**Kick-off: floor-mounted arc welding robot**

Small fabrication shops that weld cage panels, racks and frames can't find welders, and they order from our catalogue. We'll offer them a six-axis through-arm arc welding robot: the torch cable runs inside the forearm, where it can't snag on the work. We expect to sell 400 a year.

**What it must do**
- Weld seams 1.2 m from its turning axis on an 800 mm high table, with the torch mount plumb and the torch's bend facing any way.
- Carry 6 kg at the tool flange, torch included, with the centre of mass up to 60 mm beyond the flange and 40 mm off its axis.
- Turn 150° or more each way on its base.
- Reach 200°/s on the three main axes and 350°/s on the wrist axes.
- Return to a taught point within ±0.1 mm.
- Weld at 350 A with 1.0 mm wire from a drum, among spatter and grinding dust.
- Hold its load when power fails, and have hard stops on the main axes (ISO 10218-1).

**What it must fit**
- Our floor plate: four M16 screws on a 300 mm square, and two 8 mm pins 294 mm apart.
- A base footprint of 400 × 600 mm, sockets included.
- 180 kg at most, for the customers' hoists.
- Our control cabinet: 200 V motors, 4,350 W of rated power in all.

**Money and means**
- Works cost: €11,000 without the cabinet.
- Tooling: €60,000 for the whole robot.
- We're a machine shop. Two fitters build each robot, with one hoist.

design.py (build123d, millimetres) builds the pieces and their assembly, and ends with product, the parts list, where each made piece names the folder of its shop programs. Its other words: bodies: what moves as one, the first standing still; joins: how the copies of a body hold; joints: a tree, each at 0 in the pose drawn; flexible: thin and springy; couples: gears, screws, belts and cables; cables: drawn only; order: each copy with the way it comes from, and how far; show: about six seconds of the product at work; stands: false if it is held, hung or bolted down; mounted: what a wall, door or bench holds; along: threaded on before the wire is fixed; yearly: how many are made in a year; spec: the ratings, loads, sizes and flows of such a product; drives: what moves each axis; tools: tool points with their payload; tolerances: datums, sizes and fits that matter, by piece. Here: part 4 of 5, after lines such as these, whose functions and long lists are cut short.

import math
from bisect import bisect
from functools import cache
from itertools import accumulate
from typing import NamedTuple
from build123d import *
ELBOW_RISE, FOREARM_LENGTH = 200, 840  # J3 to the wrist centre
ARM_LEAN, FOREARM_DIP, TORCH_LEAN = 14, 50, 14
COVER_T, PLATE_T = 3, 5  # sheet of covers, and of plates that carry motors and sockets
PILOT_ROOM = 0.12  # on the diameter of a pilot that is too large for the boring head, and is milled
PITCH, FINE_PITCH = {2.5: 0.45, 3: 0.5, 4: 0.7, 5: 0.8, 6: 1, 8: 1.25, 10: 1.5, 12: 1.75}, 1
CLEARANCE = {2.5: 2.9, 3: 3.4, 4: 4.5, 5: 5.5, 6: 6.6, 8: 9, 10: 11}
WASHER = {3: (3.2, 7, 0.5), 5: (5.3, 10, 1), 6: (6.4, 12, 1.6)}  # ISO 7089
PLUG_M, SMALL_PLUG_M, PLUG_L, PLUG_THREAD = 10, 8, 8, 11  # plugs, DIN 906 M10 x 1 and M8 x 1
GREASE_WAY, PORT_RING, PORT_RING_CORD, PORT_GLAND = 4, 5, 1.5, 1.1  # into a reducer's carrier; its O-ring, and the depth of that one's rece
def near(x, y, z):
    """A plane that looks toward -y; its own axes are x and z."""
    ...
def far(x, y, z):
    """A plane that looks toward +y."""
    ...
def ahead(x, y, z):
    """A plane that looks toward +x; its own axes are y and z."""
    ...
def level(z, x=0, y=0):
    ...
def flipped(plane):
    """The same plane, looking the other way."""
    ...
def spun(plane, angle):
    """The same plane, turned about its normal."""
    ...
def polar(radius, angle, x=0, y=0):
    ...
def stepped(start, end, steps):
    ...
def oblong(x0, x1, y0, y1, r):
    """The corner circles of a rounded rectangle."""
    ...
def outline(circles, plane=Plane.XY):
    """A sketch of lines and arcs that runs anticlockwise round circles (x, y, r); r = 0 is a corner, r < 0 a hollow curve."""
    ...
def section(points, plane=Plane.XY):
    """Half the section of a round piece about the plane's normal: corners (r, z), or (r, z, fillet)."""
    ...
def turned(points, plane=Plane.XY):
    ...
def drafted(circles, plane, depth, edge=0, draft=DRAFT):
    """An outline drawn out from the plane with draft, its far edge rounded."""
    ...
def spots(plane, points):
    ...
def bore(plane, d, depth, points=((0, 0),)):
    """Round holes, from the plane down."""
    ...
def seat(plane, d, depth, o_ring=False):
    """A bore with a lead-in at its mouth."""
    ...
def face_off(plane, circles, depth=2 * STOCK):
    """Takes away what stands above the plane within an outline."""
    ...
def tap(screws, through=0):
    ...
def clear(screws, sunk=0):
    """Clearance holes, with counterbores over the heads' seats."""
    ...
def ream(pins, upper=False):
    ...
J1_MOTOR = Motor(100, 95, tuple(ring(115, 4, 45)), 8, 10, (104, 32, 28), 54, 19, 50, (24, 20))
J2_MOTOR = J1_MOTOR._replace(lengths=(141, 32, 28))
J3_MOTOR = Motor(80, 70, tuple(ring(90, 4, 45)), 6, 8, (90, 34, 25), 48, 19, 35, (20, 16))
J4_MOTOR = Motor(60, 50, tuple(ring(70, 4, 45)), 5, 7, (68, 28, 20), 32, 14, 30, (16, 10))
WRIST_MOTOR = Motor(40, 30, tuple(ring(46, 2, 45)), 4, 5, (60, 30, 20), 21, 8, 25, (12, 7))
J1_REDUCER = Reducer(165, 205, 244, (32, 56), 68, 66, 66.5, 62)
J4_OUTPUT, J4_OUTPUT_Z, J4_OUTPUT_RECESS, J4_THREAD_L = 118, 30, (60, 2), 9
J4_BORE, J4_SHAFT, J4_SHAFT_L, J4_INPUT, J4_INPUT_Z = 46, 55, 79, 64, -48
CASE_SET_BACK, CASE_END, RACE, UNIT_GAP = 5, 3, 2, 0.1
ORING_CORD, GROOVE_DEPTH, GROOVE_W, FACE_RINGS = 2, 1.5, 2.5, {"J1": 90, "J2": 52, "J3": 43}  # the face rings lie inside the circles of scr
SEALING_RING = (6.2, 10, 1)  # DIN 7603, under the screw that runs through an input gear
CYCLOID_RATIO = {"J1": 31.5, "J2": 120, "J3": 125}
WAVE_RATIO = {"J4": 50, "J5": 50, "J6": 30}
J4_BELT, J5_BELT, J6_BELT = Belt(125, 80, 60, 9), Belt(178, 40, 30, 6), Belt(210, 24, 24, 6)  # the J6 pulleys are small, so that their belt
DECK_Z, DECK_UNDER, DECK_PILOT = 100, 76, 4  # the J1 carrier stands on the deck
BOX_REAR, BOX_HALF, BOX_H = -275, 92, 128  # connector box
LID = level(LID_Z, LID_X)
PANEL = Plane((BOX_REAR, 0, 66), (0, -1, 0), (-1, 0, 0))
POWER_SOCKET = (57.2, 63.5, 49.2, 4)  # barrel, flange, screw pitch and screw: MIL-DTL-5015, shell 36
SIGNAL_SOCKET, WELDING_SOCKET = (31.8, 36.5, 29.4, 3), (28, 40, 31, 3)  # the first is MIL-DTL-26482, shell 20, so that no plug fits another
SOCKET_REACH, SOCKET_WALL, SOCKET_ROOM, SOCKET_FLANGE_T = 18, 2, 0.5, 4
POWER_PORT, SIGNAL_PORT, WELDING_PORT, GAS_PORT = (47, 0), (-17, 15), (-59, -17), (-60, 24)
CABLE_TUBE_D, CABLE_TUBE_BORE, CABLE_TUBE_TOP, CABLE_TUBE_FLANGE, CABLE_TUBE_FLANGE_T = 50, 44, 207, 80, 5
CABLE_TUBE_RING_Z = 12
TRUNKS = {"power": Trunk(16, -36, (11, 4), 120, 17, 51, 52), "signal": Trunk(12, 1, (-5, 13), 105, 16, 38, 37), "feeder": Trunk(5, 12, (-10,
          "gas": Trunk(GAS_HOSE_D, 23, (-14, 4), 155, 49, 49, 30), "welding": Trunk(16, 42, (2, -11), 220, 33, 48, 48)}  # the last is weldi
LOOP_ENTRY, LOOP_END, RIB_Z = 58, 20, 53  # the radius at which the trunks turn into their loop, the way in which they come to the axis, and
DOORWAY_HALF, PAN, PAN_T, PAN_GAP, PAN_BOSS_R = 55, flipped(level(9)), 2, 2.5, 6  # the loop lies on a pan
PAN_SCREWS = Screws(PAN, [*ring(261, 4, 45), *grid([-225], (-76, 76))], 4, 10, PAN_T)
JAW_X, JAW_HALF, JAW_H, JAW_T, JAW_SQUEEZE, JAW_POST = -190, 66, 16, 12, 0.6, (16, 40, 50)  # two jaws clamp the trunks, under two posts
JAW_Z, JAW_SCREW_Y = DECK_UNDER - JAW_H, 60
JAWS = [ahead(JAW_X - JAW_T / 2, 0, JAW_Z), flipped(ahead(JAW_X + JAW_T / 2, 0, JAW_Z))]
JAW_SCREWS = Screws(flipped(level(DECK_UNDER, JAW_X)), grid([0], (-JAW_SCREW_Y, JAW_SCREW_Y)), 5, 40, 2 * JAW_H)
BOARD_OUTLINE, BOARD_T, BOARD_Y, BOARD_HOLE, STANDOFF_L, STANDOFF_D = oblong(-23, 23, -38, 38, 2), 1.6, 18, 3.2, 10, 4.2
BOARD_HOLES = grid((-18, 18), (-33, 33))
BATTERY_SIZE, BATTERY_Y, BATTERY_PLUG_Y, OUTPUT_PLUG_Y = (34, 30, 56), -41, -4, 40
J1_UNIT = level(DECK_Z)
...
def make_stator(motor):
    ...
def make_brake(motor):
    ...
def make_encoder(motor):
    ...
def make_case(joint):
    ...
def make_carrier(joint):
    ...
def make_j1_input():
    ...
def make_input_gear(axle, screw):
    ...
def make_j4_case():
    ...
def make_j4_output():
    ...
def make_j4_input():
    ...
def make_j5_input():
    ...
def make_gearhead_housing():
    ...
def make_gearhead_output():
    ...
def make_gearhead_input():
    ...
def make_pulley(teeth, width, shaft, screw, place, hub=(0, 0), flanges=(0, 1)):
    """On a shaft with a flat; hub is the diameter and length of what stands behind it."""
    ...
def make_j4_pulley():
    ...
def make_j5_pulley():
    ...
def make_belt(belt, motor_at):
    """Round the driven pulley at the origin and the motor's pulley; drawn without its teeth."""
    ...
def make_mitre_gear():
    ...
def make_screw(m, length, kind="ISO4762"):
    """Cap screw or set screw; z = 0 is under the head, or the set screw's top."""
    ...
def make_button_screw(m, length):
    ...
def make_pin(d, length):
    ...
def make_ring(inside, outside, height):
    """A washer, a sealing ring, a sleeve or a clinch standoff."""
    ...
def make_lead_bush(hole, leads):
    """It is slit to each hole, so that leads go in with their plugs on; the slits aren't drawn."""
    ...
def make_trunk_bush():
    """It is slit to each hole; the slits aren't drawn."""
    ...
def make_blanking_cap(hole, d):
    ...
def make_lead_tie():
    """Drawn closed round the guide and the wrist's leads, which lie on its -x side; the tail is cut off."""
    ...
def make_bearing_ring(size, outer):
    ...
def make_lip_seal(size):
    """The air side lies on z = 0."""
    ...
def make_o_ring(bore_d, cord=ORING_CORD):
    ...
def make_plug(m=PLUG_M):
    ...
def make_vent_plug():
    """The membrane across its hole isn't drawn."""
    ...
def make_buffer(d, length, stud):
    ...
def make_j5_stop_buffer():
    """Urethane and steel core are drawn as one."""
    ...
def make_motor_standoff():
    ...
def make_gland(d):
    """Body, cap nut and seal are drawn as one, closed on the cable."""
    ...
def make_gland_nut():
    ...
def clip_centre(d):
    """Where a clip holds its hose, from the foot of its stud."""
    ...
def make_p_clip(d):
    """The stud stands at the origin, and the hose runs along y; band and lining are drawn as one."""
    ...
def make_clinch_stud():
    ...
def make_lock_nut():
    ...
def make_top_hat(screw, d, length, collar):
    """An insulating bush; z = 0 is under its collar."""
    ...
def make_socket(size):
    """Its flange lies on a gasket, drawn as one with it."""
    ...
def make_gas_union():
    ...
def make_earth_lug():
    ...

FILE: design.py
def make_battery_pack():
    length, width, depth = BATTERY_SIZE
    reach = BATTERY_SCREWS.points[1][0] + 3
    with BuildPart() as pack:
        extrude(outline(oblong(-length / 2, length / 2, -width / 2, width / 2, 6)), depth, dir=(0, 0, 1))
        extrude(outline(oblong(-reach, reach, -5, 5, 2)), BATTERY_SCREWS.grip, dir=(0, 0, 1))
        clear(BATTERY_SCREWS.seen_from(BATTERY))
    return pack.part


def make_feeder_body():
    with BuildPart() as body:
        add(drafted(FEEDER_BODY, FEEDER_SCREWS.face.offset(FEEDER_NEAR_Y - FEEDER_FAR_Y), FEEDER_FAR_Y - FEEDER_NEAR_Y, 0, 0))
        fillet(body.faces().sort_by(Axis.Y)[-1].edges(), 5)
        add(turned([(0, -46), (13, -46), (13, -18), (6, -14), (6, 0), (0, 0)], FEEDER_KNOB.face))  # the pressure arm
        add(turned([(0, -34), (15, -34), (15, -14), (17, -14), (17, 0, 1), (0, 0)], FEEDER_SOCKET))
        for screws in (FEEDER_SCREWS, FEEDER_KNOB, FEEDER_WHEEL):
            tap(screws)
        bore(flipped(FEEDER_WIRE), WIRE_WAY, FEEDER_INLET[1])
        add([make_feeder_motor(), make_feeder_outlet(), make_feeder_inlet()], mode=Mode.SUBTRACT)
    return body.part


@cache
def make_feeder_motor():
    with BuildPart() as motor:
        add(turned([(0, -30), (20, -30), (20, -24), (12, -24), (12, 0), (29, 0), (29, 42, 2), (26, 44), (26, 132), (27, 132), (27, 150, 3), (0, 150)], FEEDER_MOTOR))
        add(turned([(0, -40), (5, -40), (5, -8), (12, -8, 2), (12, 6, 3), (0, 6)], FEEDER_CLAMP))
    return motor.part


def make_feeder_knob():
    return turned([(0, -FEEDER_KNOB.length), (FEEDER_KNOB.m / 2, -FEEDER_KNOB.length), (FEEDER_KNOB.m / 2, 0), (11, 0, 2), (11, 26, 3), (0, 26)])


def make_feeder_wheel():
    return turned([(0, -FEEDER_WHEEL.length), (FEEDER_WHEEL.m / 2, -FEEDER_WHEEL.length), (FEEDER_WHEEL.m / 2, 0), (7, 0), (7, 14), (21, 14, 2), (21, 28, 4), (0, 28)])


@cache
def make_feeder_outlet():
    return turned([(WIRE_WAY / 2, 0), (14, 0), (14, 14), (17, 14), (17, 46), (20, 46), (20, 52), (WIRE_WAY / 2, 52)], FEEDER_WIRE)


@cache
def make_feeder_inlet():
    """A guide tube with the conduit's coupling on its end."""
    start, end = FEEDER_INLET
    return turned([(WIRE_WAY / 2, start), (7, start), (7, start + 4), (5, start + 4), (5, end - 26), (9, end - 26), (9, end, 2), (WIRE_WAY / 2, end)], FEEDER_WIRE)


def make_shock_sensor():
    """The housing; its mouth lets the nose tilt."""
    (stub, reach), flare = SENSOR_STUB, math.tan(math.radians(SENSOR_TILT))
    mouth = [(SENSOR_STEM / 2 + 0.2 + flare * (z - SENSOR_PIVOT), z) for z in (SENSOR_L, SENSOR_PIVOT)]
    pins, ((x0, y0), (x1, y1)) = SENSOR_PINS.seen_from(SENSOR), SENSOR_PINS.points
    with BuildPart() as sensor:
        revolve(section([(TORCH_PASSAGE / 2, -reach), (stub / 2, -reach), (stub / 2, 0), (SENSOR_FLANGE_D / 2, 0), (SENSOR_FLANGE_D / 2, SENSOR_FLANGE_T), (SENSOR_D / 2, SENSOR_FLANGE_T),
                         (SENSOR_D / 2, SENSOR_L, 4), *mouth, (TORCH_PASSAGE / 2, SENSOR_PIVOT)]), Axis.Z)
        with Locations((0, 0, SENSOR_PIVOT)):
            Sphere(SENSOR_BALL / 2 + UNIT_GAP / 2, mode=Mode.SUBTRACT)
        bore(level(SENSOR_FLANGE_T), SENSOR_BUSH[0] + BUSH_ROOM, SENSOR_FLANGE_T, SENSOR_SCREWS.points)
        ream(pins, upper=True)
        face_off(pins.face, [(*polar(side * SENSOR_SLOT, math.degrees(math.atan2(y0 - y1, x0 - x1)), x1, y1), (pins.d + pins.room) / 2) for side in (-1, 1)], pins.depth)
    return sensor.part


def make_sensor_nose():
    screw, pin, r = NECK_SCREW.seen_from(SENSOR), NECK_PIN.seen_from(SENSOR), SENSOR_NOSE / 2
    with BuildPart() as nose:
        revolve(section([(0, SENSOR_PIVOT), (SENSOR_STEM / 2, SENSOR_PIVOT), (SENSOR_STEM / 2, SENSOR_NOSE_Z), (r, SENSOR_NOSE_Z, 1), (r, SENSOR_END, 2), (0, SENSOR_END)]), Axis.Z)
        with Locations((0, 0, SENSOR_PIVOT)):
            Sphere(SENSOR_BALL / 2)
        bore(level(SENSOR_END), TORCH_PASSAGE, SENSOR_END)
        seat(level(SENSOR_END), NECK_D + NECK_PLAY, NECK_SEAT)
        bore(level(NECK_RING_Z + GROOVE_W / 2), NECK_D + 2 * GROOVE_DEPTH, GROOVE_W)
        with Locations((0, 0, pin.face.origin.Z - pin.d)):  # the slot of the neck's pin
            Box(NECK_D / 2 + pin.depth, pin.d + pin.room, NECK_SEAT, align=(Align.MAX, Align.CENTER, Align.MIN), mode=Mode.SUBTRACT)
        with Locations((0, 0, SENSOR_SLIT_Z)):  # the slit, and the cut that frees the collar
            for width, height in ((SENSOR_SLIT, NECK_SEAT), (SENSOR_NOSE, SENSOR_SLIT)):
                Box(r, width, height, align=(Align.MIN, Align.CENTER, Align.MIN), mode=Mode.SUBTRACT)
        clear(screw, sunk=r)
        tap(screw, through=r)
    return nose.part


def make_neck_sleeve():
    with BuildPart() as sleeve:
        with BuildSketch(level(NECK_SEAT)):
            Circle(NECK_D / 2 + NECK_SLEEVE_T)
            Circle(NECK_D / 2, mode=Mode.SUBTRACT)
        sweep(path=neck_path(NECK_SEAT, SKIRT_L + 0.5))
    return sleeve.part


def make_nozzle_insulator():
    skirt = NECK_D / 2 + 0.1
    return turned([(skirt, -SKIRT_L), (NOZZLE_D / 2, -SKIRT_L, 2), (NOZZLE_D / 2, 0), (NOZZLE_M / 2, 0), (NOZZLE_M / 2, NOZZLE_THREAD), (DIFFUSER_D / 2, NOZZLE_THREAD), (DIFFUSER_D / 2, 0), (skirt, 0)])


def make_contact_tip():
    return turned([(0.6, -TIP_STUD.length), (TIP_STUD.m / 2, -TIP_STUD.length), (TIP_STUD.m / 2, 0), (TIP_D / 2, 0), (TIP_D / 2, TIP_L - 6), (2, TIP_L), (0.6, TIP_L)])


# ================================================================ the robot, put together
# the flange nut and the screws on turning parts, on the feeder and on the torch go in with medium thread lock
# screws of class 12.9 take 4.5 N m (M4), 9 (M5), 15 (M6), 37 (M8) and 73 (M10) in steel and iron, and two thirds of it in aluminium; those on plastic take 1.5 (M5) and 2.5 (M6)
SCREWS = {
    "J1 carrier screw": (FLOOR, J1_CARRIER_SCREWS), "Cable tube screw": (FLOOR, CABLE_TUBE_SCREWS), "Connector plate screw": (FLOOR, PANEL_SCREWS), "Socket screw": (FLOOR, SOCKET_SCREWS), "Earth screw": (FLOOR, EARTH_SCREW),
    "Power socket screw": (FLOOR, POWER_SOCKET_SCREWS), "Jaw screw": (FLOOR, JAW_SCREWS), "Tower lid screw": (FLOOR, TOWER_LID_SCREWS),
    "Battery lid screw": (FLOOR, LID_SCREWS), "Board screw": (FLOOR, BOARD_SCREWS), "Battery screw": (FLOOR, BATTERY_SCREWS),
    "J1 case screw": (FLOOR, J1_CASE_SCREWS), "J1 gear screw": (FLOOR, J1_GEAR_SCREWS), "J1 motor screw": (FLOOR, J1_MOTOR_SCREWS), "J1 end screw with thread lock": (FLOOR, J1_END_SCREW),
    "J2 carrier screw": (FLOOR, J2_CARRIER_SCREWS), "J2 motor screw": (FLOOR, J2_MOTOR_SCREWS), "J2 end screw": (FLOOR, J2_END_SCREW),
    "Turret cover screw": (FLOOR, TURRET_COVER_SCREWS), "Turret jaw screw": (FLOOR, TURRET_JAW_SCREWS), "Pan screw": (FLOOR, PAN_SCREWS),
    "J2 case screw": (ARM, J2_CASE_SCREWS), "J3 case screw": (ARM, J3_CASE_SCREWS), "Arm cover screw": (ARM, ARM_COVER_SCREWS), "Harness clip screw": (ARM, HARNESS_CLIP_SCREWS), "Arm earth screw": (ARM, ARM_EARTH_SCREW),
    "J3 carrier screw": (ELBOW, J3_CARRIER_SCREWS), "J3 motor screw": (ELBOW, J3_MOTOR_SCREWS), "J3 end screw": (ELBOW, J3_END_SCREW),
    "Elbow cover screw": (ELBOW, ELBOW_COVER_SCREWS), "Guide clip screw": (ELBOW, GUIDE_CLIP_SCREW), "Sleeve screw": (ELBOW, SLEEVE_SCREWS), "Guide disc screw": (FORE, GUIDE_DISC_SCREWS),
    "J4 plate screw": (ELBOW, J4_PLATE_SCREWS), "J4 output screw": (ELBOW, J4_OUTPUT_SCREWS), "J4 pulley screw": (ELBOW, J4_PULLEY_SCREWS), "J4 tension screw": (ELBOW, J4_TENSION_SCREWS), "Standoff screw": (ELBOW, J4_STANDOFF_SCREWS),
    "J4 motor screw": (ELBOW, J4_MOTOR_SCREWS), "J4 set screw": (ELBOW, J4_SET_SCREW), "Bracket screw with thread lock": (ELBOW, BRACKET_SCREWS), "Feeder screw with thread lock": (ELBOW, FEEDER_SCREWS),
    "J4 case screw": (ELBOW, J4_CASE_SCREWS), "J4 through screw": (ELBOW, J4_THROUGH_SCREWS), "Tube screw": (ELBOW, TUBE_SCREWS), "Forearm screw": (ELBOW, FOREARM_SCREWS),
    "J5 tension screw": (FORE, J5_TENSION_SCREWS), "J6 tension screw": (FORE, J6_TENSION_SCREWS), "J5 motor screw": (FORE, J5_MOTOR_SCREWS), "J6 motor screw": (FORE, J6_MOTOR_SCREWS), "J5 set screw": (FORE, J5_SET_SCREW), "J6 set screw": (FORE, J6_SET_SCREW),
    "J5 case screw": (FORE, J5_CASE_SCREWS), "J5 pulley screw": (FORE, J5_PULLEY_SCREWS), "Belt cover screw": (FORE, BELT_COVER_SCREWS), "J5 stop screw": (FORE, J5_STOP_SCREW),
    "J5 output screw": (WRIST, J5_OUTPUT_SCREWS), "Wrist lid screw": (WRIST, WRIST_LID_SCREWS), "Cross gear set screw": (WRIST, CROSS_MITRE_SCREW), "Cross pulley set screw": (WRIST, CROSS_PULLEY_SCREW),
    "Gearhead set screw": (WRIST, GEARHEAD_MITRE_SCREW), "Gearhead screw": (WRIST, GEARHEAD_SCREWS), "J6 pinion screw": (WRIST, J6_PINION_SCREWS), "Retainer screw": (WRIST, RETAINER_SCREWS),
    "Gear cover screw": (WRIST, GEAR_COVER_SCREWS), "Torch mount screw": (WRIST, MOUNT_SCREWS), "Sensor screw": (WRIST, SENSOR_SCREWS), "Neck clamp screw": (WRIST, NECK_SCREW)}
PINS = {"J1 dowel": (FLOOR, J1_PIN), "J2 dowel": (ARM, J2_PIN), "J3 dowel": (ARM, J3_PIN), "J4 plate dowel": (ELBOW, J4_PLATE_PINS), "J4 dowel": (ELBOW, J4_PIN), "J4 stop dowel": (ELBOW, J4_DOG),
        "Forearm dowel": (ELBOW, FOREARM_PIN), "Gear cover dowel": (WRIST, GEAR_COVER_PINS), "Flange dowel": (WRIST, FLANGE_PIN), "Sensor dowel": (WRIST, SENSOR_PINS), "Neck pin": (WRIST, NECK_PIN)}


def on(frame, plane=Plane.XY):
    return frame * plane.location


def screws(name):
    frame, group = SCREWS[name]
    screw = make_button_screw(group.m, group.length) if group.kind == "ISO7380" else make_screw(group.m, group.length, group.kind)
    return [frame * place * screw for place in group.seats()]


def dowels(name):
    frame, group = PINS[name]
    return [frame * place * make_pin(group.d, group.length) for place in group.seats()]


def under_heads(name, depth):
    """Where washers of this thickness lie."""
    frame, group = SCREWS[name]
    return [frame * place * Pos(0, 0, -depth) for place in group.seats()]


def washers(name):
    size = WASHER[SCREWS[name][1].m]
    return [place * make_ring(*size) for place in under_heads(name, size[2])]


def case_ring(joint):
    unit = REDUCERS[joint][0]
    return Pos(0, 0, unit.ring_z) * make_o_ring(unit.body - 2 * GROOVE_DEPTH)


def face_ring(joint):
    return Pos(0, 0, GROOVE_DEPTH - ORING_CORD / 2) * make_o_ring(FACE_RINGS[joint])


# where the units stand
J1_DRIVE, J2_DRIVE, J3_DRIVE = on(FLOOR, flipped(J1_MOUNT)), on(FLOOR, flipped(J2_AXLE.mount)), on(ELBOW, flipped(J3_AXLE.mount))
J1_STATOR, J2_STATOR = J1_DRIVE * Rot(0, 0, -90), J2_DRIVE * Rot(0, 0, 90)  # their plugs toward the hole in the roof
J4_DRIVE, J5_DRIVE, J6_DRIVE = on(ELBOW, J4_MOUNT), on(FORE, J5_MOUNT), on(FORE, J6_MOUNT)
J1, J2, J3, J4, J5 = on(FLOOR, J1_UNIT), on(FLOOR, J2_AXLE.unit), on(ELBOW, J3_AXLE.unit), on(ELBOW, J4_UNIT), on(FORE, J5_UNIT)
J2_CASE, J3_CASE, J5_CARRIER = on(ARM, TAPPED_CASES["J2"]), on(ARM, TAPPED_CASES["J3"]), on(WRIST, J5_UNIT)
J6_BEARINGS = [on(WRIST, level(RETAINER.origin.Z + k * J6_BEARING[2])) for k in (0, 1)]
PORTS = [*spots(TURRET_COVER, TURRET_PORTS), ELBOW * spots(ELBOW_COVER, [ELBOW_PORT])[0] * Rot(0, 0, 90)]
INLET_FRAMES = {"J1": FLOOR, "J2": FLOOR, "J3": ELBOW}
GREASE_PLUGS = [*(on(INLET_FRAMES[joint], inlet.plug) for joint, inlet in INLETS.items()), on(FLOOR, J1_OUTLET), *(on(ARM, plug) for plug in ARM_PLUGS + HUB_PLUGS)]
HARNESS_CLIPS = [ARM * place for place in spots(CHANNEL_SEAT, HARNESS_CLIP_SCREWS.points)]
CLIPS = [*(ARM * place * Rot(0, 0, -tilt) for place, tilt in zip(spots(ARM_COVER, ARM_CLIPS), ARM_CLIP_TILTS)), ELBOW * spots(ELBOW_COVER, [ELBOW_CLIP])[0] * Rot(0, 0, 180 + ELBOW_CLIP_TILT)]
TIP = on(WRIST, NECK_END.offset(DIFFUSER_L))

if __name__ == "__main__":
    assembly = Compound(children=[
        make_base(),  # Base
        on(FLOOR, PANEL) * make_connector_plate(),  # Connector plate

        *[place * make_socket(POWER_SOCKET) for place in spots(SOCKET_FACE, [POWER_PORT])],  # Power socket
        *[place * make_socket(SIGNAL_SOCKET) for place in spots(SOCKET_FACE, [SIGNAL_PORT])],  # Signal socket
        *[place * make_socket(WELDING_SOCKET) for place in spots(SOCKET_FACE, [WELDING_PORT])],  # Welding socket
        *[place * make_gas_union() for place in spots(SOCKET_FACE, [GAS_PORT])],  # Gas union
        *[place * make_earth_lug() for place in (on(FLOOR, EARTH_SCREW.face), on(ARM, ARM_EARTH_SCREW.face))],  # Earth lug
        *[on(FLOOR, place) * make_trunk_jaw() for place in JAWS],  # Trunk jaw
        on(FLOOR, PAN) * make_cable_pan(),  # Cable pan
        on(FLOOR, LID) * make_battery_lid(),  # Battery lid
        on(FLOOR, BATTERY) * make_battery_pack(),  # Battery pack
        *[place * make_ring(BOARD_SCREWS.m, STANDOFF_D, STANDOFF_L) for place in spots(BOARD.offset(-STANDOFF_L), BOARD_HOLES)],  # Board standoff
        on(FLOOR, BOARD) * make_battery_board(),  # Battery board
        Pos(0, 0, DECK_UNDER) * make_cable_tube(),  # Cable tube
        Pos(0, 0, DECK_UNDER + CABLE_TUBE_RING_Z) * make_o_ring(CABLE_TUBE_D - 2 * GROOVE_DEPTH),  # Cable tube O-ring
        Pos(0, 0, CABLE_TUBE_TOP) * make_tube_liner(),  # Tube liner

        J1 * make_carrier("J1"),  # J1 reducer carrier
        J1 * make_case("J1"),  # J1 reducer case
        J1 * make_j1_input(),  # J1 reducer input shaft
        J1 * case_ring("J1"),  # J1 case O-ring
        J1 * face_ring("J1"),  # J1 carrier O-ring
        Pos(0, 0, J1_GEAR_Z) * make_j1_gear(),  # J1 gear
        on(FLOOR, J1_PINION) * make_j1_pinion(),  # J1 pinion
        on(FLOOR, flipped(J1_PINION)) * make_ring(*END_WASHER),  # J1 end washer
        J1_STATOR * make_stator(J1_MOTOR),  # J1 motor stator
        J1_STATOR * make_brake(J1_MOTOR),  # J1 motor brake
        J1_STATOR * make_encoder(J1_MOTOR),  # J1 motor encoder
        J1_DRIVE * make_rotor(J1_MOTOR),  # J1 motor rotor
        on(FLOOR, J1_MOUNT.offset(MOTOR_RING_CORD / 2 - MOTOR_GLAND)) * make_o_ring(MOTOR_RING, MOTOR_RING_CORD),  # J1 motor O-ring
        make_turret(),  # Turret
        on(FLOOR, flipped(level(GEAR_ROOM_TOP + TUBE_SEAL[2] + 1))) * make_lip_seal(TUBE_SEAL),  # J1 lip seal
        on(FLOOR, DOG) * make_j1_stop_pin(),  # J1 stop pin
        on(FLOOR, flipped(DOG)) * make_ring(*DOG_SLEEVE),  # J1 stop buffer
        *[on(FLOOR, spun(TOWER_LID, angle)) * make_tower_lid() for angle in (0, 180)],  # Tower lid
        on(FLOOR, TURRET_COVER) * make_turret_cover(),  # Turret cover
        PORTS[0] * Pos(0, 0, COVER_T) * make_gland(HOSE_D),  # Hose gland
        *[place * Pos(0, 0, COVER_T) * make_gland(HARNESS_D) for place in PORTS[1:]],  # Harness gland
        *[place * make_gland_nut() for place in PORTS],  # Gland nut
        on(FLOOR, TURRET_JAW) * make_trunk_bush(),  # Trunk bush
        *[on(FLOOR, spun(TURRET_JAW, angle)) * make_turret_jaw() for angle in (0, 180)],  # Turret jaw
        on(FLOOR, TURRET_CAP.face) * make_blanking_cap(TURRET_CAP, TURRET_CAP_D),  # Turret cap
        on(ELBOW, ELBOW_CAP.face) * make_blanking_cap(ELBOW_CAP, ELBOW_CAP_D),  # Elbow cap
        on(FLOOR, ROOF_HOLE) * make_lead_bush(LEAD_HOLE_D, ROOF_LEADS),  # Turret lead bush
        on(ELBOW, J3_LEAD_HOLE) * make_lead_bush(LEAD_HOLE_D, ELBOW_LEADS),  # Elbow lead bush
        on(ELBOW, FEEDER_PAD.offset(BRACKET_T)) * make_lead_bush(TORCH_HOLE, [(0, 0, GUIDE_D - GUIDE_GRIP)]),  # Torch cable bush
        on(FORE, LEAD_WINDOW) * make_lead_bush(LEAD_WINDOW_D, WRIST_LEADS),  # Forearm lead bush
        *[place * make_plug() for place in GREASE_PLUGS],  # Grease plug
        *[on(WRIST, plug) * make_plug(SMALL_PLUG_M) for plug, _ in WRIST_PLUGS],  # Wrist grease plug
        on(WRIST, WRIST_VENT[0]) * make_vent_plug(),  # Wrist vent plug
        *[on(frame, plug) * make_plug() for frame, plugs in ((FLOOR, TURRET_HOLDS), (ELBOW, ELBOW_HOLDS)) for plug in plugs],  # Blanking plug
        *[on(INLET_FRAMES[joint], inlet.port.offset(PORT_GLAND - PORT_RING_CORD / 2)) * make_o_ring(PORT_RING, PORT_RING_CORD) for joint, inlet in INLETS.items()],  # Inlet O-ring
        *[place * make_ring(*SEALING_RING) for name in ("J2 end screw", "J3 end screw") for place in under_heads(name, SEALING_RING[2])],  # Sealing ring

        J2 * make_carrier("J2"),  # J2 reducer carrier
        J2_CASE * make_case("J2"),  # J2 reducer case
        J2 * make_input_gear(J2_AXLE, J2_END_SCREW),  # J2 reducer input gear
        J2 * case_ring("J2"),  # J2 case O-ring
        J2 * face_ring("J2"),  # J2 carrier O-ring
        J2 * Pos(0, 0, -J2_AXLE.seal[2] - 1) * make_lip_seal(J2_AXLE.seal),  # J2 lip seal
        J2_STATOR * make_stator(J2_MOTOR),  # J2 motor stator
        J2_STATOR * make_brake(J2_MOTOR),  # J2 motor brake
        J2_STATOR * make_encoder(J2_MOTOR),  # J2 motor encoder
        J2_DRIVE * make_rotor(J2_MOTOR),  # J2 motor rotor
        ARM * make_lower_arm(),  # Lower arm
        on(ARM, ARM_COVER) * make_arm_cover(),  # Arm cover
        *[on(ARM, stud.face) * make_buffer(BUFFER_D, BUFFER_L, stud) for stud in BUFFER_STUDS],  # Arm buffer
        *[place * make_clinch_stud() for place in CLIPS],  # Clip stud
        *[place * Pos(0, 0, COVER_T) * make_p_clip(HOSE_D) for place in CLIPS],  # Hose clip
        *[place * Pos(0, 0, COVER_T + CLIP_LEGS) * make_lock_nut() for place in CLIPS],  # Clip nut
        *[place * make_p_clip(HARNESS_D) for place in HARNESS_CLIPS],  # Harness clip

        J3 * make_carrier("J3"),  # J3 reducer carrier
        J3_CASE * make_case("J3"),  # J3 reducer case
        J3 * make_input_gear(J3_AXLE, J3_END_SCREW),  # J3 reducer input gear
        J3 * case_ring("J3"),  # J3 case O-ring
        J3 * face_ring("J3"),  # J3 carrier O-ring
        on(ELBOW, J3_CARRIER_SCREWS.face.offset(J3_AXLE.wall)) * make_j3_screw_ring(),  # J3 screw ring
        J3 * Pos(0, 0, -J3_AXLE.seal[2] - 1) * make_lip_seal(J3_AXLE.seal),  # J3 lip seal
        J3_DRIVE * make_stator(J3_MOTOR),  # J3 motor stator
        J3_DRIVE * make_brake(J3_MOTOR),  # J3 motor brake
        J3_DRIVE * make_encoder(J3_MOTOR),  # J3 motor encoder
        J3_DRIVE * make_rotor(J3_MOTOR),  # J3 motor rotor
        ELBOW * make_elbow_housing(),  # Elbow housing
        on(ELBOW, ELBOW_COVER) * make_elbow_cover(),  # Elbow cover
        ELBOW * make_feeder_bracket(),  # Feeder bracket
        *[place * make_top_hat(FEEDER_SCREWS.m, *FEEDER_BUSH) for place in under_heads("Feeder screw with thread lock", WASHER[FEEDER_SCREWS.m][2] + BUSH_COLLAR_T)],  # Feeder bush
        *washers("Feeder screw with thread lock"),  # Feeder screw washer
        *[place * make_ring(*FEEDER_WASHER) for place in under_heads("Feeder screw with thread lock", FEEDER_SCREWS.grip)],  # Feeder washer
        ELBOW * make_feeder_body(),  # Wire feeder body
        ELBOW * make_feeder_motor(),  # Wire feeder motor
        on(ELBOW, FEEDER_KNOB.face) * make_feeder_knob(),  # Wire feeder knob
        ELBOW * make_feeder_outlet(),  # Wire feeder outlet
        ELBOW * make_feeder_inlet(),  # Wire feeder inlet
        on(ELBOW, FEEDER_WHEEL.face) * make_feeder_wheel(),  # Wire feeder wheel

        on(ELBOW, J4_PLATE) * make_j4_plate(),  # J4 plate
        *[ELBOW * place * make_buffer(J4_STOP_D, J4_STOP_L, J4_STOPS) for place in J4_STOPS.seats()],  # J4 stop buffer
        J4 * make_j4_output(),  # J4 reducer output
        J4 * make_j4_case(),  # J4 reducer case
        J4 * make_j4_input(),  # J4 wave generator
        on(ELBOW, J4_HUB) * make_j4_hub(),  # J4 hub
        on(ELBOW, J4_PULLEY) * make_j4_pulley(),  # J4 pulley
        on(ELBOW, J4_PULLEY) * make_belt(J4_BELT, (0, -J4_BELT.span)),  # J4 belt
        on(ELBOW, J4_MOTOR_PULLEY) * make_pulley(J4_BELT.driver, J4_BELT.width, J4_MOTOR.shaft, J4_SET_SCREW, J4_MOTOR_PULLEY),  # J4 motor pulley
        *[ELBOW * place * make_motor_standoff() for place in spots(J4_MOTOR_PLATE.offset(PLATE_T), J4_POSTS)],  # Motor standoff
        *[place * make_ring(*TENSION_WASHER) for place in under_heads("J4 tension screw", TENSION_WASHER[2])],  # J4 tension washer
        *[place * make_ring(*TENSION_WASHER) for place in under_heads("J4 tension screw", J4_TENSION_SCREWS.grip)],  # Standoff washer
        on(ELBOW, J4_MOTOR_PLATE) * make_j4_motor_plate(),  # J4 motor plate
        J4_DRIVE * make_stator(J4_MOTOR),  # J4 motor stator
        J4_DRIVE * make_brake(J4_MOTOR),  # J4 motor brake
        J4_DRIVE * make_encoder(J4_MOTOR),  # J4 motor encoder
        J4_DRIVE * make_rotor(J4_MOTOR),  # J4 motor rotor
        on(ELBOW, SLEEVE) * make_cable_sleeve(),  # Cable sleeve
        on(ELBOW, GUIDE) * make_guide_tube(),  # Guide tube
        on(ELBOW, GUIDE_CLIP_SCREW.face) * make_p_clip(GUIDE_D),  # Guide clip
        *[on(ELBOW, ahead(x, 0, ELBOW_RISE)) * make_lead_tie() for x in LEAD_TIES],  # Lead tie
        on(FORE, GUIDE_DISC) * make_guide_disc(),  # Guide disc
        on(on(FORE, GUIDE_DISC), DISC_WINDOW) * make_lead_bush(DISC_WINDOW_D, DISC_LEADS),  # Disc lead bush
        on(ELBOW, TUBE) * make_forearm_tube(),  # Forearm tube
        FORE * make_forearm(),  # Forearm
        on(FORE, BELT_COVER) * make_belt_cover(),  # Belt cover
        on(FORE, J5_STOP_SCREW.face) * make_j5_stop_buffer(),  # J5 stop buffer
        *[on(FORE, place) * make_wrist_motor_plate() for place in WRIST_PLATES],  # Wrist motor plate

        J5_CARRIER * make_carrier("J5"),  # J5 reducer output
        J5 * make_case("J5"),  # J5 reducer case
        J5 * make_j5_input(),  # J5 wave generator
        J5 * case_ring("J5"),  # J5 case O-ring
        on(FORE, J5_PULLEY) * make_j5_pulley(),  # J5 pulley
        on(FORE, J5_PULLEY) * make_belt(J5_BELT, (J5_MOTOR_X, WRIST_MOTOR_Z)),  # J5 belt
        on(FORE, J5_MOTOR_PULLEY) * make_pulley(J5_BELT.driver, J5_BELT.width, WRIST_MOTOR.shaft, J5_SET_SCREW, J5_MOTOR_PULLEY),  # J5 motor pulley
        J5_DRIVE * make_stator(WRIST_MOTOR),  # J5 motor stator
        J5_DRIVE * make_brake(WRIST_MOTOR),  # J5 motor brake
        J5_DRIVE * make_encoder(WRIST_MOTOR),  # J5 motor encoder
        J5_DRIVE * make_rotor(WRIST_MOTOR),  # J5 motor rotor
        WRIST * make_wrist_housing(),  # Wrist housing
        on(WRIST, WRIST_LID) * make_wrist_lid(),  # Wrist lid

        J6_DRIVE * make_stator(WRIST_MOTOR),  # J6 motor stator
        J6_DRIVE * make_brake(WRIST_MOTOR),  # J6 motor brake
        J6_DRIVE * make_encoder(WRIST_MOTOR),  # J6 motor encoder
        J6_DRIVE * make_rotor(WRIST_MOTOR),  # J6 motor rotor
        on(FORE, J6_MOTOR_PULLEY) * make_pulley(J6_BELT.driver, J6_BELT.width, WRIST_MOTOR.shaft, J6_SET_SCREW, J6_MOTOR_PULLEY),  # J6 motor pulley
        on(FORE, near(0, J6_BELT_Y, 0)) * make_belt(J6_BELT, (J6_MOTOR_X, WRIST_MOTOR_Z)),  # J6 belt
        on(WRIST, J6_PULLEY) * make_pulley(J6_BELT.driven, J6_BELT.width, CROSS_SHAFT_D, CROSS_PULLEY_SCREW, J6_PULLEY, (CROSS_COLLAR, PULLEY_BOSS), [0]),  # J6 pulley
        on(WRIST, QUILL) * make_quill(),  # Quill
        on(WRIST, QUILL_BEARINGS[0]) * make_bearing_ring(MITRE_BEARING, True),  # Mitre bearing outer ring
        on(WRIST, QUILL_BEARINGS[0]) * make_bearing_ring(MITRE_BEARING, False),  # Mitre bearing inner ring
        on(WRIST, flipped(QUILL.offset(CROSS_SEAL_FLOOR))) * make_lip_seal(CROSS_SEAL),  # Cross shaft lip seal
        on(WRIST, QUILL_BEARINGS[1]) * make_bearing_ring(SMALL_BEARING, True),  # Quill bearing outer ring
        on(WRIST, QUILL_BEARINGS[1]) * make_bearing_ring(SMALL_BEARING, False),  # Quill bearing inner ring
        on(WRIST, CROSS_SHAFT) * make_cross_shaft(),  # Cross shaft
        *[on(WRIST, place) * make_mitre_gear() for place in (CROSS_MITRE, GEARHEAD_MITRE)],  # Mitre gear
        on(WRIST, GEARHEAD) * make_gearhead_housing(),  # J6 gearhead housing
        on(WRIST, GEARHEAD) * make_gearhead_input(),  # J6 gearhead input shaft
        on(WRIST, GEARHEAD) * make_gearhead_output(),  # J6 gearhead output
        on(WRIST, J6_PINION) * make_pinion_half(J6_PINION_W, GEARHEAD_PILOT, CLEARANCE[J6_PINION_SCREWS.m]),  # J6 pinion
        on(WRIST, J6_SCISSOR) * make_pinion_half(SCISSOR_W, SCISSOR_BORE, SCISSOR_HOLE),  # J6 scissor gear
        *[on(on(WRIST, J6_PINION_JOINT), place) * far(0, -SCISSOR_FITTED / 2, 0).location * make_ring(SCISSOR_SPRING[1] - 2 * SCISSOR_SPRING[0], SCISSOR_SPRING[1], SCISSOR_FITTED) for place in SCISSOR_PLACES],  # Scissor spring
        *[place * make_ring(*SCISSOR_SPACER) for place in under_heads("J6 pinion screw", J6_PINION_SCREWS.grip - J6_PINION_W)],  # Scissor spacer
        *washers("J6 pinion screw"),  # J6 pinion washer
        *[place * make_bearing_ring(J6_BEARING, True) for place in J6_BEARINGS],  # Flange bearing outer ring
        *[place * make_bearing_ring(J6_BEARING, False) for place in J6_BEARINGS],  # Flange bearing inner ring
        on(WRIST, RETAINER) * make_bearing_retainer(),  # Bearing retainer
        on(WRIST, FLANGE) * make_flange_shaft(),  # Flange shaft
        on(WRIST, FLANGE.offset(NUT_Z)) * make_flange_nut(),  # Flange nut
        on(WRIST, GEAR_COVER) * make_gear_cover(),  # Gear cover
        on(WRIST, level(WRIST_BOTTOM - GEAR_COVER_T)) * make_lip_seal(FLANGE_SEAL),  # Flange lip seal

        on(WRIST, TORCH) * make_torch_mount(),  # Torch mount
        on(WRIST, SENSOR_SCREWS.face) * make_torch_insulator(),  # Torch insulator
        on(WRIST, SENSOR) * make_shock_sensor(),  # Shock sensor
        on(WRIST, SENSOR) * make_sensor_nose(),  # Shock sensor nose
        on(WRIST, SENSOR.offset(NECK_RING_Z)) * make_o_ring(NECK_D),  # Neck O-ring
        *[place * make_top_hat(SENSOR_SCREWS.m, *SENSOR_BUSH) for place in under_heads("Sensor screw", WASHER[SENSOR_SCREWS.m][2] + BUSH_COLLAR_T)],  # Sensor bush
        *washers("Sensor screw"),  # Sensor screw washer
        on(WRIST, HOOD) * make_torch_hood(),  # Torch hood
        on(WRIST, SENSOR) * make_nose_cap(),  # Nose cap
        on(WRIST, TORCH_NECK) * make_torch_neck(),  # Torch neck
        on(WRIST, TORCH_NECK) * make_neck_sleeve(),  # Neck sleeve
        on(WRIST, NECK_END) * make_nozzle_insulator(),  # Nozzle insulator
        on(WRIST, NECK_END) * make_gas_diffuser(),  # Gas diffuser

        TIP * make_contact_tip(),  # Contact tip
        on(WRIST, NECK_END) * make_gas_nozzle(),  # Gas nozzle

        *screws("J1 carrier screw"),  # J1 carrier screw
        *screws("Cable tube screw"),  # Cable tube screw
        *screws("Connector plate screw"),  # Connector plate screw
        *screws("Socket screw"),  # Socket screw
        *screws("Earth screw"),  # Earth screw
        *screws("Power socket screw"),  # Power socket screw
        *screws("Jaw screw"),  # Jaw screw
        *screws("Turret jaw screw"),  # Turret jaw screw
        *screws("Pan screw"),  # Pan screw
        *screws("Tower lid screw"),  # Tower lid screw
        *screws("Battery lid screw"),  # Battery lid screw
        *screws("Board screw"),  # Board screw
        *screws("Battery screw"),  # Battery screw
        *screws("J1 case screw"),  # J1 case screw
        *screws("J1 gear screw"),  # J1 gear screw
        *screws("J1 motor screw"),  # J1 motor screw
        *screws("J1 end screw with thread lock"),  # J1 end screw with thread lock
        *screws("J2 carrier screw"),  # J2 carrier screw
        *screws("J2 motor screw"),  # J2 motor screw
        *screws("J2 end screw"),  # J2 end screw
        *screws("Turret cover screw"),  # Turret cover screw
        *screws("J2 case screw"),  # J2 case screw
        *screws("J3 case screw"),  # J3 case screw
        *screws("Arm cover screw"),  # Arm cover screw
        *screws("Harness clip screw"),  # Harness clip screw
        *screws("Arm earth screw"),  # Arm earth screw
        *screws("J3 carrier screw"),  # J3 carrier screw
        *screws("J3 motor screw"),  # J3 motor screw
        *screws("J3 end screw"),  # J3 end screw
        *screws("Elbow cover screw"),  # Elbow cover screw
        *screws("J4 plate screw"),  # J4 plate screw
        *screws("J4 through screw"),  # J4 through screw
        *screws("J4 output screw"),  # J4 output screw
        *screws("Sleeve screw"),  # Sleeve screw
        *screws("Guide clip screw"),  # Guide clip screw
        *screws("Guide disc screw"),  # Guide disc screw
        *screws("Tube screw"),  # Tube screw
        *screws("J4 pulley screw"),  # J4 pulley screw
        *screws("J4 tension screw"),  # J4 tension screw
        *screws("Standoff screw"),  # Standoff screw
        *screws("J4 motor screw"),  # J4 motor screw
        *screws("J4 set screw"),  # J4 set screw
        *screws("Bracket screw with thread lock"),  # Bracket screw with thread lock
        *screws("Feeder screw with thread lock"),  # Feeder screw with thread lock
        *screws("J4 case screw"),  # J4 case screw
        *screws("Forearm screw"),  # Forearm screw
        *screws("J5 tension screw"),  # J5 tension screw
        *screws("J6 tension screw"),  # J6 tension screw
        *screws("J5 motor screw"),  # J5 motor screw
        *screws("J6 motor screw"),  # J6 motor screw
        *screws("J5 set screw"),  # J5 set screw
        *screws("J6 set screw"),  # J6 set screw
        *screws("J5 case screw"),  # J5 case screw
        *screws("J5 pulley screw"),  # J5 pulley screw
        *screws("Belt cover screw"),  # Belt cover screw
        *screws("J5 stop screw"),  # J5 stop screw
        *screws("J5 output screw"),  # J5 output screw
        *screws("Wrist lid screw"),  # Wrist lid screw
        *screws("Cross gear set screw"),  # Cross gear set screw
        *screws("Cross pulley set screw"),  # Cross pulley set screw
        *screws("Gearhead set screw"),  # Gearhead set screw
        *screws("Gearhead screw"),  # Gearhead screw
        *screws("J6 pinion screw"),  # J6 pinion screw
        *screws("Retainer screw"),  # Retainer screw
        *screws("Gear cover screw"),  # Gear cover screw
        *screws("Torch mount screw"),  # Torch mount screw
        *screws("Sensor screw"),  # Sensor screw
        *screws("Neck clamp screw"),  # Neck clamp screw
        *dowels("J1 dowel"),  # J1 dowel
        *dowels("J2 dowel"),  # J2 dowel
        *dowels("J3 dowel"),  # J3 dowel
        *dowels("J4 plate dowel"),  # J4 plate dowel
        *dowels("J4 dowel"),  # J4 dowel
        *dowels("J4 stop dowel"),  # J4 stop dowel
        *dowels("Forearm dowel"),  # Forearm dowel
        *dowels("Gear cover dowel"),  # Gear cover dowel
        *dowels("Flange dowel"),  # Flange dowel
        *dowels("Sensor dowel"),  # Sensor dowel
        *dowels("Neck pin"),  # Neck pin
    ])


# ================================================================ the product
def at(frame, point=(0, 0, 0)):
    return [round(v, 4) for v in (frame * Pos(*point)).position]


def toward(frame, way=(0, 0, 1)):
    return [round(v, 6) for v in ((frame * Pos(*way)).position - frame.position).normalized()]


COUNTS = {**dict.fromkeys(("Trunk jaw", "Tower lid", "Harness clip", "Wrist grease plug", "Turret jaw", "Lead tie"), 2), "Sensor screw washer": len(SENSOR_SCREWS.points),
          "Board standoff": len(BOARD_HOLES), "Arm buffer": len(BUFFER_STUDS), "J4 stop buffer": len(J4_STOPS.points), "Wrist motor plate": 2, "Sensor bush": len(SENSOR_SCREWS.points),
          **dict.fromkeys(("Motor standoff", "Standoff washer", "J4 tension washer"), len(J4_POSTS)), **dict.fromkeys(("Feeder bush", "Feeder washer", "Feeder screw washer"), len(FEEDER_SCREWS.points)),
          **{f"Flange bearing {side} ring": 2 for side in ("inner", "outer")}, "Scissor spring": len(SCISSOR_PLACES), **dict.fromkeys(("Scissor spacer", "J6 pinion washer"), len(J6_PINION_SCREWS.points)),
          **{name: len(group.points) for name, (_, group) in {**SCREWS, **PINS}.items()}}


def copies(*names):
    """All copies of these pieces; a name that ends in its number is one copy."""
    return [copy for name in names for copy in ([name] if name[-2] == "-" else [f"{name}-{k + 1}" for k in range(COUNTS.get(name, 1))])]


def made(name, material, finish, **more):
    return {name: {"folder": name.lower().replace(" ", "_"), "material": material, "finish": finish, **more}}


def bought(name, what, material, finish, grams, **more):
    return {name: {"bought": what, "material": material, "finish": finish, "grams": grams, **more}}


def threads(group, place=Plane.XY, depth=None):
    """The tapped holes that a set of screws goes into, as the piece at that place has them."""
    group = group.seen_from(place)
    mouth, end = (depth, 0) if group.kind == "ISO4026" else (0, -(depth or group.thread))
    return [{"male": False, "d": group.m, "pitch": PITCH[group.m], "from": at(spot, (0, 0, mouth)), "to": at(spot, (0, 0, end))} for spot in spots(group.face, group.points)]


def stud(d, length, pitch=None):
    return [{"male": True, "d": d, "pitch": pitch or PITCH[d], "from": [0, 0, 0], "to": [0, 0, -length]}]


def fine(male, d, z0, z1):
    """A fine thread about the piece's own axis."""
    return [{"male": male, "d": d, "pitch": FINE_PITCH, "from": [0, 0, z0], "to": [0, 0, z1]}]


def servo(joint, motor, watts, torque, brake, grams):
    what = f"{joint} AC servo motor {watts} W, {torque} N m, 200 V, {motor.size} mm flange, oil seal, 24 V brake {brake} N m, 17-bit multi-turn absolute encoder"
    return {**bought(f"{joint} motor stator", what, "aluminium, iron and copper", "black paint", round(0.52 * grams)), **bought(f"{joint} motor brake", what, "steel", "black paint", round(0.2 * grams)),
            **bought(f"{joint} motor encoder", what, "aluminium", "black plastic", round(0.06 * grams)),
            **bought(f"{joint} motor rotor", what, "steel", "steel", round(0.22 * grams), threads=threads(motor.end_thread) if motor.keyed else [])}


def reducer(joint, what, names, grams, input_threads=()):
    unit, place, case_screws, carrier_screws, _ = REDUCERS[joint]
    tapped_case = threads(case_screws, TAPPED_CASES[joint], unit.flange_z[1] - unit.flange_z[0]) if joint in TAPPED_CASES else []
    return {**bought(f"{joint} reducer case", what, "steel", "blackened steel", grams[0], threads=tapped_case), **bought(f"{joint} {names[0]}", what, "steel", "steel", grams[1], threads=threads(carrier_screws, place)),
            **bought(f"{joint} {names[1]}", what, "steel", "steel", grams[2], threads=list(input_threads)), f"{joint} case O-ring": {"bought": f"ORING {unit.body - 2 * GROOVE_DEPTH:g}x{ORING_CORD}"}}


def pulley(name, teeth, belt, bore_d, grams, screw=None, place=None):
    return bought(name, f"timing pulley HTD 3M, {teeth} teeth, {belt.width} mm belt, bore {bore_d}", "aluminium", "aluminium", grams, threads=threads(screw, place, screw.length + 2) if screw else [])


def lip_seal(name, size, grams):
    return bought(name, "rotary shaft seal {} x {} x {}, type A, FKM".format(*size), "rubber FKM", "black rubber", grams)


def motor_parts(joint):
    return [f"{joint} motor {part}" for part in ("stator", "brake", "encoder")]


def clip(k):
    return [f"{part}-{k}" for part in ("Clip stud", "Hose clip", "Clip nut")]


def put(names, frame=FLOOR, way=(0, 0, 1), travel=40):
    return {"put": [names] if names[0] == "@" else copies(*names.split(", ")), "from": toward(frame, way), "travel": travel}


def first(names):
    return {"put": copies(*names.split(", "))}


def fasten(name):
    frame, group = {**SCREWS, **PINS}[name]
    return put(name, on(frame, group.face), travel=group.length + 2)


def fasten_behind(name):
    """Screws between the two flanges of the forearm tube: each comes in from the side, then along its axis."""
    frame, group = SCREWS[name]
    face = on(frame, group.face)
    return [{"put": [copy], "path": [[(group.length + 2) * v for v in toward(face)], [80 * v for v in toward(face, (*point, 0))]]} for copy, point in zip(copies(name), group.points)]


def fold(names, how="opened"):
    return {"put": copies(*names.split(", ")), "in_place": how}


def motor_unit(joint):
    return ", ".join([*motor_parts(joint), f"{joint} motor rotor"])


def hinge(name, parent, child, frame, point=(0, 0, 0), way=(0, 0, 1), **more):
    return {"name": name, "type": "hinge", "on": parent, "moves": child, "at": at(frame, point), "axis": toward(frame, way), **more}


def couple(follower, driver, between, **more):
    return {"follows": follower, "drive": driver, "between": copies(*between), **more}


def drive(joint, ratio, efficiency, bears, speed, **more):
    """The motor's lasting torque through the gearing, and three times that at peak; each no more than the reducer bears."""
    torque = TORQUE[joint] * ratio * efficiency
    return {"joint": joint, "by": copies(f"{joint} motor stator", f"{joint} motor rotor"), "rated": min(round(torque, 1), bears[0]), "peak": min(round(3 * torque), bears[1]), "speed": speed, "brake": True, **more}


def pilot(face, d, depth=DECK_PILOT, room=PILOT_ROOM):
    """The bore that centres a reducer, over the face that it seats on."""
    return {"at": at(face.location, ((d + room) / 2, 0, depth / 2)), "size": "H9" if room else "H8"}


def pin_holes(pins, upper=False):
    return [{"at": at(spot, ((pins.d + pins.room * upper) / 2, 0, (pins.depth if upper else -pins.depth) / 2)), "size": "H7", "position": 0.03} for spot in spots(pins.face, pins.points)]


def placed(face, d, depth, position):
    """A bore whose place sets the play of a pair of gears."""
    return {"at": at(face.location, (0, d / 2, -depth)), "size": "H7", "position": position}


def cable(d, finish, *stretches):
    """Each stretch is a body, its frame, and points with the cable's heading there."""
    return {"d": d, "finish": finish, "through": [[body, at(frame, p[:3]), toward(frame, p[3:])] for body, frame, *points in stretches for p in points]}


X, Y, Z, BACK, NEAR, SINK = (1, 0, 0), (0, 1, 0), (0, 0, 1), (-1, 0, 0), (0, -1, 0), (0, 0, -1)
WHITE, DARK, BLACK, BLACK_RUBBER, EARTH_CORE = "#efece2 paint", "#2b2d31 paint", "#1e1e21 paint", "black rubber", "#9bb321 plastic"
TORQUE = {"J1": 3.18, "J2": 6.37, "J3": 2.39, "J4": 1.27, "J5": 0.32, "J6": 0.32}  # the motors' rated N m
ELBOW_FOLD, WRIST_BEND = ARM_LEAN + FOREARM_DIP, 90 - FOREARM_DIP + TORCH_LEAN
SOCKET_X = BOX_REAR - PLATE_T + SOCKET_REACH
ARM_PLUG_COPIES = [f"Grease plug-{k + 1}" for k in range(len(INLETS) + 1, len(GREASE_PLUGS))]
ELBOW_PLUG_COPIES = [f"Blanking plug-{len(TURRET_HOLDS) + k + 1}" for k in range(len(ELBOW_HOLDS))]
SERVICE_LOOP = (-250, 50, 22)  # its x, its lowest z and its radius
BRANCH_Z = TURRET_JAW.origin.Z + JAW_T + 6  # the J1 and J2 leads leave their trunks here
IN_HOSE = {"welding": (4, 1), "gas": (-8, 0), "feeder": (-3, -8)}  # where each lies in the turret's glands
IN_HARNESS = {"power": (-4, 0, 12), "signal": (7, 0, 8)}  # with its diameter beyond the branch
DATUMS = {"Turret": [[(J1_REDUCER.body + J1_REDUCER.flange) / 4, 0, TURRET_Z], [J1_REDUCER.body / 2, 0, DECK_Z + J1_REDUCER.ring_z]],  # the J1 reducer's seat and its pilot
          "Wrist housing": [at(CEILING.location, (RETAINER_R - 2, 0, 0))]}  # the face under the retainer


def trunk_loop(trunk):
    """From the base's jaws a trunk sinks, runs once round under the deck, curls in to the axis and turns up into the J1 tube."""
    foot, side = polar(-trunk.bend, LOOP_END, *trunk.in_tube), trunk.in_clamp - LOOP_ENTRY
    curl = polar(trunk.curl, LOOP_END + 90, *foot)
    radius = math.hypot(*curl) + trunk.curl
    entry = (-math.sqrt((radius + LOOP_ENTRY) ** 2 - side ** 2), side)
    joins, leaves = (math.degrees(math.atan2(y, x)) for x, y in (entry, curl))
    plan = [(JAW_X + JAW_T / 2, trunk.in_clamp, 0), (entry[0], trunk.in_clamp, 0), *((*polar(radius, a), a + 90) for a in stepped(joins, leaves, 9)),
            *((*polar(trunk.curl, a, *curl), a + 90) for a in stepped(leaves, LOOP_END + 270, 4)[1:])]
    runs, drop = [0, *accumulate(math.dist(a[:2], b[:2]) for a, b in zip(plan, plan[1:]))], JAW_Z - trunk.lies
    points = []
    for (x, y, way), run in zip(plan, runs):
        t = min(run / trunk.ramp, 1)
        points.append((x, y, JAW_Z - drop * t * t * (3 - 2 * t), *polar(1, way), 6 * drop * t * (t - 1) / trunk.ramp))
    for a in (-60, -30, 0):
        (along, z), (forward, up) = polar(trunk.bend, a, 0, trunk.lies + trunk.bend), polar(1, a + 90)
        points.append((*polar(along, LOOP_END, *foot), z, *polar(forward, LOOP_END), up))
    return points


def trunk(name, finish, port, *onward):
    """From a socket, through the base's jaws, round the loop, and up through the J1 tube and the turret's jaws."""
    trunk = TRUNKS[name]
    return cable(trunk.d, finish, ("base", FLOOR, (SOCKET_X, *behind(port), *X), (JAW_X - JAW_T / 2, trunk.in_clamp, JAW_Z, *X), *trunk_loop(trunk)),
                 ("turret", on(FLOOR, TURRET_JAW), *((*trunk.in_tube, z, *Z) for z in (0, JAW_T / 2))), ("turret", FLOOR, *onward))


def in_gland(port, u, v):
    """Where a lead enters the inner end of a gland in the turret's cover."""
    return *at(port, (u, v, COVER_T - GLAND_THREAD)), *NEAR


def branch(name):
    return *TRUNKS[name].in_tube, BRANCH_Z, *Z


def clipped(body, place, d, way=1):
    """The two ends of a hose's stretch in a clip at this place."""
    x, _, rise = clip_centre(d)
    return body, place, *((x, way * side * CLIP_LINING_W / 2, rise, 0, way, 0) for side in (-1, 1))


def glanded(body, port, way=1):
    """From a gland's inner end, where the sheath starts, out through its cap; or the other way."""
    return body, port, *[(0, 0, z, 0, 0, way) for z in (COVER_T - GLAND_THREAD, COVER_T + GLAND_H)][::way]


def behind(port, u=0, v=0):
    """The y and z of a place on the connector plate."""
    return -port[0] - u, PANEL.origin.Z + port[1] + v


def turret_lead(lead, name, *onward):
    """From its trunk, and up through the turret's roof."""
    (x, y, top), d = at(ROOF_HOLE.location, lead[:2]), lead[2]
    return cable(d, BLACK_RUBBER, ("turret", FLOOR, branch(name), (x, y, top - 10, *Z), (x, y, top + 4, *Z), *onward))


def from_harness(dx, dz):
    """Where a lead leaves the harness's sheath, behind the elbow's cover."""
    return ELBOW_PORT[0] + dx, ELBOW_SIDE_Y - COVER_T + GLAND_THREAD, ELBOW_PORT[1] + dz, *Y


def elbow_lead(lead, start, *onward):
    """From the harness, under the guide, and out through the far wall."""
    (x, y, z), d = at(J3_LEAD_HOLE.location, lead[:2]), lead[2]
    return cable(d, BLACK_RUBBER, ("elbow", ELBOW, from_harness(*start), (x, y - 16, z, *Y), (x, y + 4, z, *Y), *onward))


def coil(way):
    """A wrist lead's loose turns round the guide, between the front tie and the disc."""
    start, end = way + COIL_RAMP, 180 + 360 * COIL_TURNS - COIL_RAMP
    return [(COIL_X + COIL_PITCH * (a - start) / 360, *polar(COIL_R, a, 0, ELBOW_RISE), COIL_PITCH / math.tau, *polar(COIL_R, a + 90)) for a in stepped(start, end, 14)]


def wrist_lead(k, start, turn, loop_y, plug):
    """From the harness, along the outside of the guide, round its coil, through the disc and up into the motors' bay; a loop there lets the motor be plugged in outside."""
    (u, v, _), (x, low, r), turns = at(LEAD_WINDOW.location, WRIST_LEADS[k][:2]), SERVICE_LOOP, coil(LEAD_WAYS[k])
    tied = [(along, *polar(LEAD_R, LEAD_WAYS[k], 0, ELBOW_RISE), *X) for along in (LEAD_TIES[0] - 20, LEAD_TIES[1] + 4)]
    return cable(WRIST_LEAD_D, BLACK_RUBBER, ("elbow", ELBOW, from_harness(*start), *turn, *tied, *turns[:7]), ("forearm", ELBOW, *turns[7:]),
                 ("forearm", on(on(FORE, GUIDE_DISC), DISC_WINDOW), *((*DISC_LEADS[k][:2], z, *SINK) for z in (4, -10))),
                 ("forearm", FORE, (u - 8, v + 3, 14, 1, -0.3, 0.7), (u, v, 30, *Z), (u, v, 43, *Z), (u, loop_y, 70, *Z), (x, loop_y, low + 2 * r, *X), (x + r, loop_y, low + r, *SINK), (x, loop_y, low, *BACK), (x - r, loop_y, low + r, *Z),
                  (x - r, loop_y, low + 2 * r, *Z), ((x - r + plug[0]) / 2, (loop_y + plug[1]) / 2, low + 3 * r, plug[0] - x + r, plug[1] - loop_y, 0), (*plug, WRIST_MOTOR_Z + 6, *SINK)))


product = {
    "name": "Six-axis through-arm arc welding robot",
    "yearly": 400,
    # the A356 castings are solution treated and aged to T6 before they are machined; their steps leave that out
    # covers, lids and the joints of the gear rooms are closed with liquid sealant, and plugs go in with thread sealant; neither is drawn
    "pieces": {
        **made("Base", "cast iron", DARK), **made("Turret", "ductile iron", WHITE), **made("Lower arm", "aluminium A356", WHITE), **made("Elbow housing", "aluminium A356", WHITE),
        **made("Forearm tube", "aluminium A356", WHITE), **made("Forearm", "aluminium A356", WHITE), **made("Belt cover", "aluminium A356", "#1f6ea6 paint"), **made("Wrist housing", "aluminium A356", WHITE),
        **made("Connector plate", "steel DC01", DARK), **made("Battery lid", "steel DC01", DARK), **made("Turret cover", "steel DC01", DARK), **made("Arm cover", "steel DC01", DARK), **made("Elbow cover", "steel DC01", DARK),
        **made("J4 motor plate", "steel DC01", "zinc steel"), **made("Wrist motor plate", "steel DC01", "zinc steel"), **made("Wrist lid", "steel DC01", WHITE), **made("Bearing retainer", "steel C45", "zinc steel"),
        **made("Feeder bracket", "aluminium 5052-H32", "#4b4b52 paint"), **made("Battery board", "FR4", "green"),
        **made("Cable tube", "steel C45", "steel"), **made("J1 gear", "alloy steel 42CrMo4", "steel"), **made("J1 pinion", "alloy steel 42CrMo4", "steel"),
        **made("J4 plate", "aluminium 6061-T6", WHITE), **made("Cable sleeve", "acetal (POM)", "white plastic"), **made("Quill", "alloy steel 42CrMo4", "steel"), **made("Cross shaft", "alloy steel 42CrMo4", "steel"),
        **made("J6 pinion", "alloy steel 42CrMo4", "steel"), **made("Flange shaft", "alloy steel 42CrMo4", "blackened steel", threads=fine(True, J6_BEARING[0], FLANGE_L, NUT_Z)), **made("Gear cover", "aluminium 6061-T6", BLACK),
        **made("Torch mount", "aluminium 6061-T6", BLACK), **made("Torch insulator", "phenolic laminate", "#c9c6b2 plastic"), **made("Torch hood", "PTFE", "#34343a plastic"),
        **made("Torch neck", "copper", "copper", threads=[{"male": False, "d": DIFFUSER_M, "pitch": PITCH[DIFFUSER_M], "from": at(TORCH_NECK.location.inverse() * NECK_END.location),
                                                               "to": at(TORCH_NECK.location.inverse() * NECK_END.location, (0, 0, -DIFFUSER_THREAD - 3))}]),
        **made("Gas diffuser", "brass C360", "brass", threads=stud(DIFFUSER_M, DIFFUSER_THREAD) + fine(True, DIFFUSER_D, NOZZLE_THREAD, 0)),
        **made("Flange nut", "steel C45", "blackened steel", threads=fine(False, J6_BEARING[0], 0, FLANGE_NUT_T)), **made("Gas nozzle", "copper", "copper", threads=fine(False, NOZZLE_M, 0, NOZZLE_TAPPED)),
        **made("J1 stop pin", "alloy steel 42CrMo4", "steel"), **made("Tube liner", "acetal (POM)", "white plastic"), **made("Trunk jaw", "acetal (POM)", "black plastic"),
        **made("Tower lid", "steel DC01", WHITE), **made("J3 screw ring", "steel C45", "steel"),
        **made("Cable pan", "steel DC01", DARK), **made("Turret jaw", "acetal (POM)", "black plastic"), **made("J4 hub", "aluminium 6061-T6", WHITE), **made("Guide tube", "acetal (POM)", "black plastic"),
        **made("Guide disc", "acetal (POM)", "black plastic"), **made("J6 scissor gear", "alloy steel 42CrMo4", "steel"), **made("Nose cap", "silicone", BLACK_RUBBER),

        **servo("J1", J1_MOTOR, 1000, TORQUE["J1"], 8, 4500), **servo("J2", J2_MOTOR, 2000, TORQUE["J2"], 8, 6300), **servo("J3", J3_MOTOR, 750, TORQUE["J3"], 3.2, 3100),
        **servo("J4", J4_MOTOR, 400, TORQUE["J4"], 1.3, 1600), **servo("J5", WRIST_MOTOR, 100, TORQUE["J5"], 0.32, 600), **servo("J6", WRIST_MOTOR, 100, TORQUE["J6"], 0.32, 600),
        **reducer("J1", f"hollow cycloidal reducer, size 50, {CYCLOID_RATIO['J1']}:1, with angular contact bearings", ("reducer carrier", "reducer input shaft"), (6200, 7300, 1100), threads(J1_GEAR_SCREWS, J1_UNIT)),
        **reducer("J2", f"two-stage cycloidal reducer, size 60, {CYCLOID_RATIO['J2']}:1, with angular contact bearings", ("reducer carrier", "reducer input gear"), (3700, 4800, 400)),
        **reducer("J3", f"two-stage cycloidal reducer, size 25, {CYCLOID_RATIO['J3']}:1, with angular contact bearings", ("reducer carrier", "reducer input gear"), (1700, 1800, 300)),
        **{name: {"bought": f"strain wave reducer, hollow unit 40, {WAVE_RATIO['J4']} to 1, 137 N m, bore {J4_BORE}", "material": "steel", "finish": finish, "grams": grams, "threads": holes} for name, finish, grams, holes in (
            ("J4 reducer case", WHITE, 5236, []), ("J4 reducer output", "steel", 1540, threads(J4_OUTPUT_SCREWS, J4_UNIT, J4_THREAD_L)), ("J4 wave generator", "steel", 660, threads(J4_PULLEY_SCREWS, J4_UNIT, J4_THREAD_L)))},
        **reducer("J5", f"hollow strain wave reducer, size 17, full-length cup, {WAVE_RATIO['J5']}:1, 16 N m, bore {J5_BORE}, with crossed roller bearing", ("reducer output", "wave generator"), (450, 460, 90), threads(J5_PULLEY_SCREWS, J5_UNIT, 4.5)),
        **{name: {"bought": f"strain wave gearhead, size 14, {WAVE_RATIO['J6']}:1, with input shaft", "material": "steel", "finish": "steel", "grams": grams, "threads": holes}
           for name, grams, holes in (("J6 gearhead housing", 250, []), ("J6 gearhead input shaft", 60, []), ("J6 gearhead output", 130, threads(J6_PINION_SCREWS, GEARHEAD)))},
        **pulley("J4 pulley", J4_BELT.driven, J4_BELT, J4_BORE, 75), **pulley("J4 motor pulley", J4_BELT.driver, J4_BELT, J4_MOTOR.shaft, 80, J4_SET_SCREW, J4_MOTOR_PULLEY),
        **pulley("J5 pulley", J5_BELT.driven, J5_BELT, J5_BORE, 14), **pulley("J5 motor pulley", J5_BELT.driver, J5_BELT, WRIST_MOTOR.shaft, 15, J5_SET_SCREW, J5_MOTOR_PULLEY),
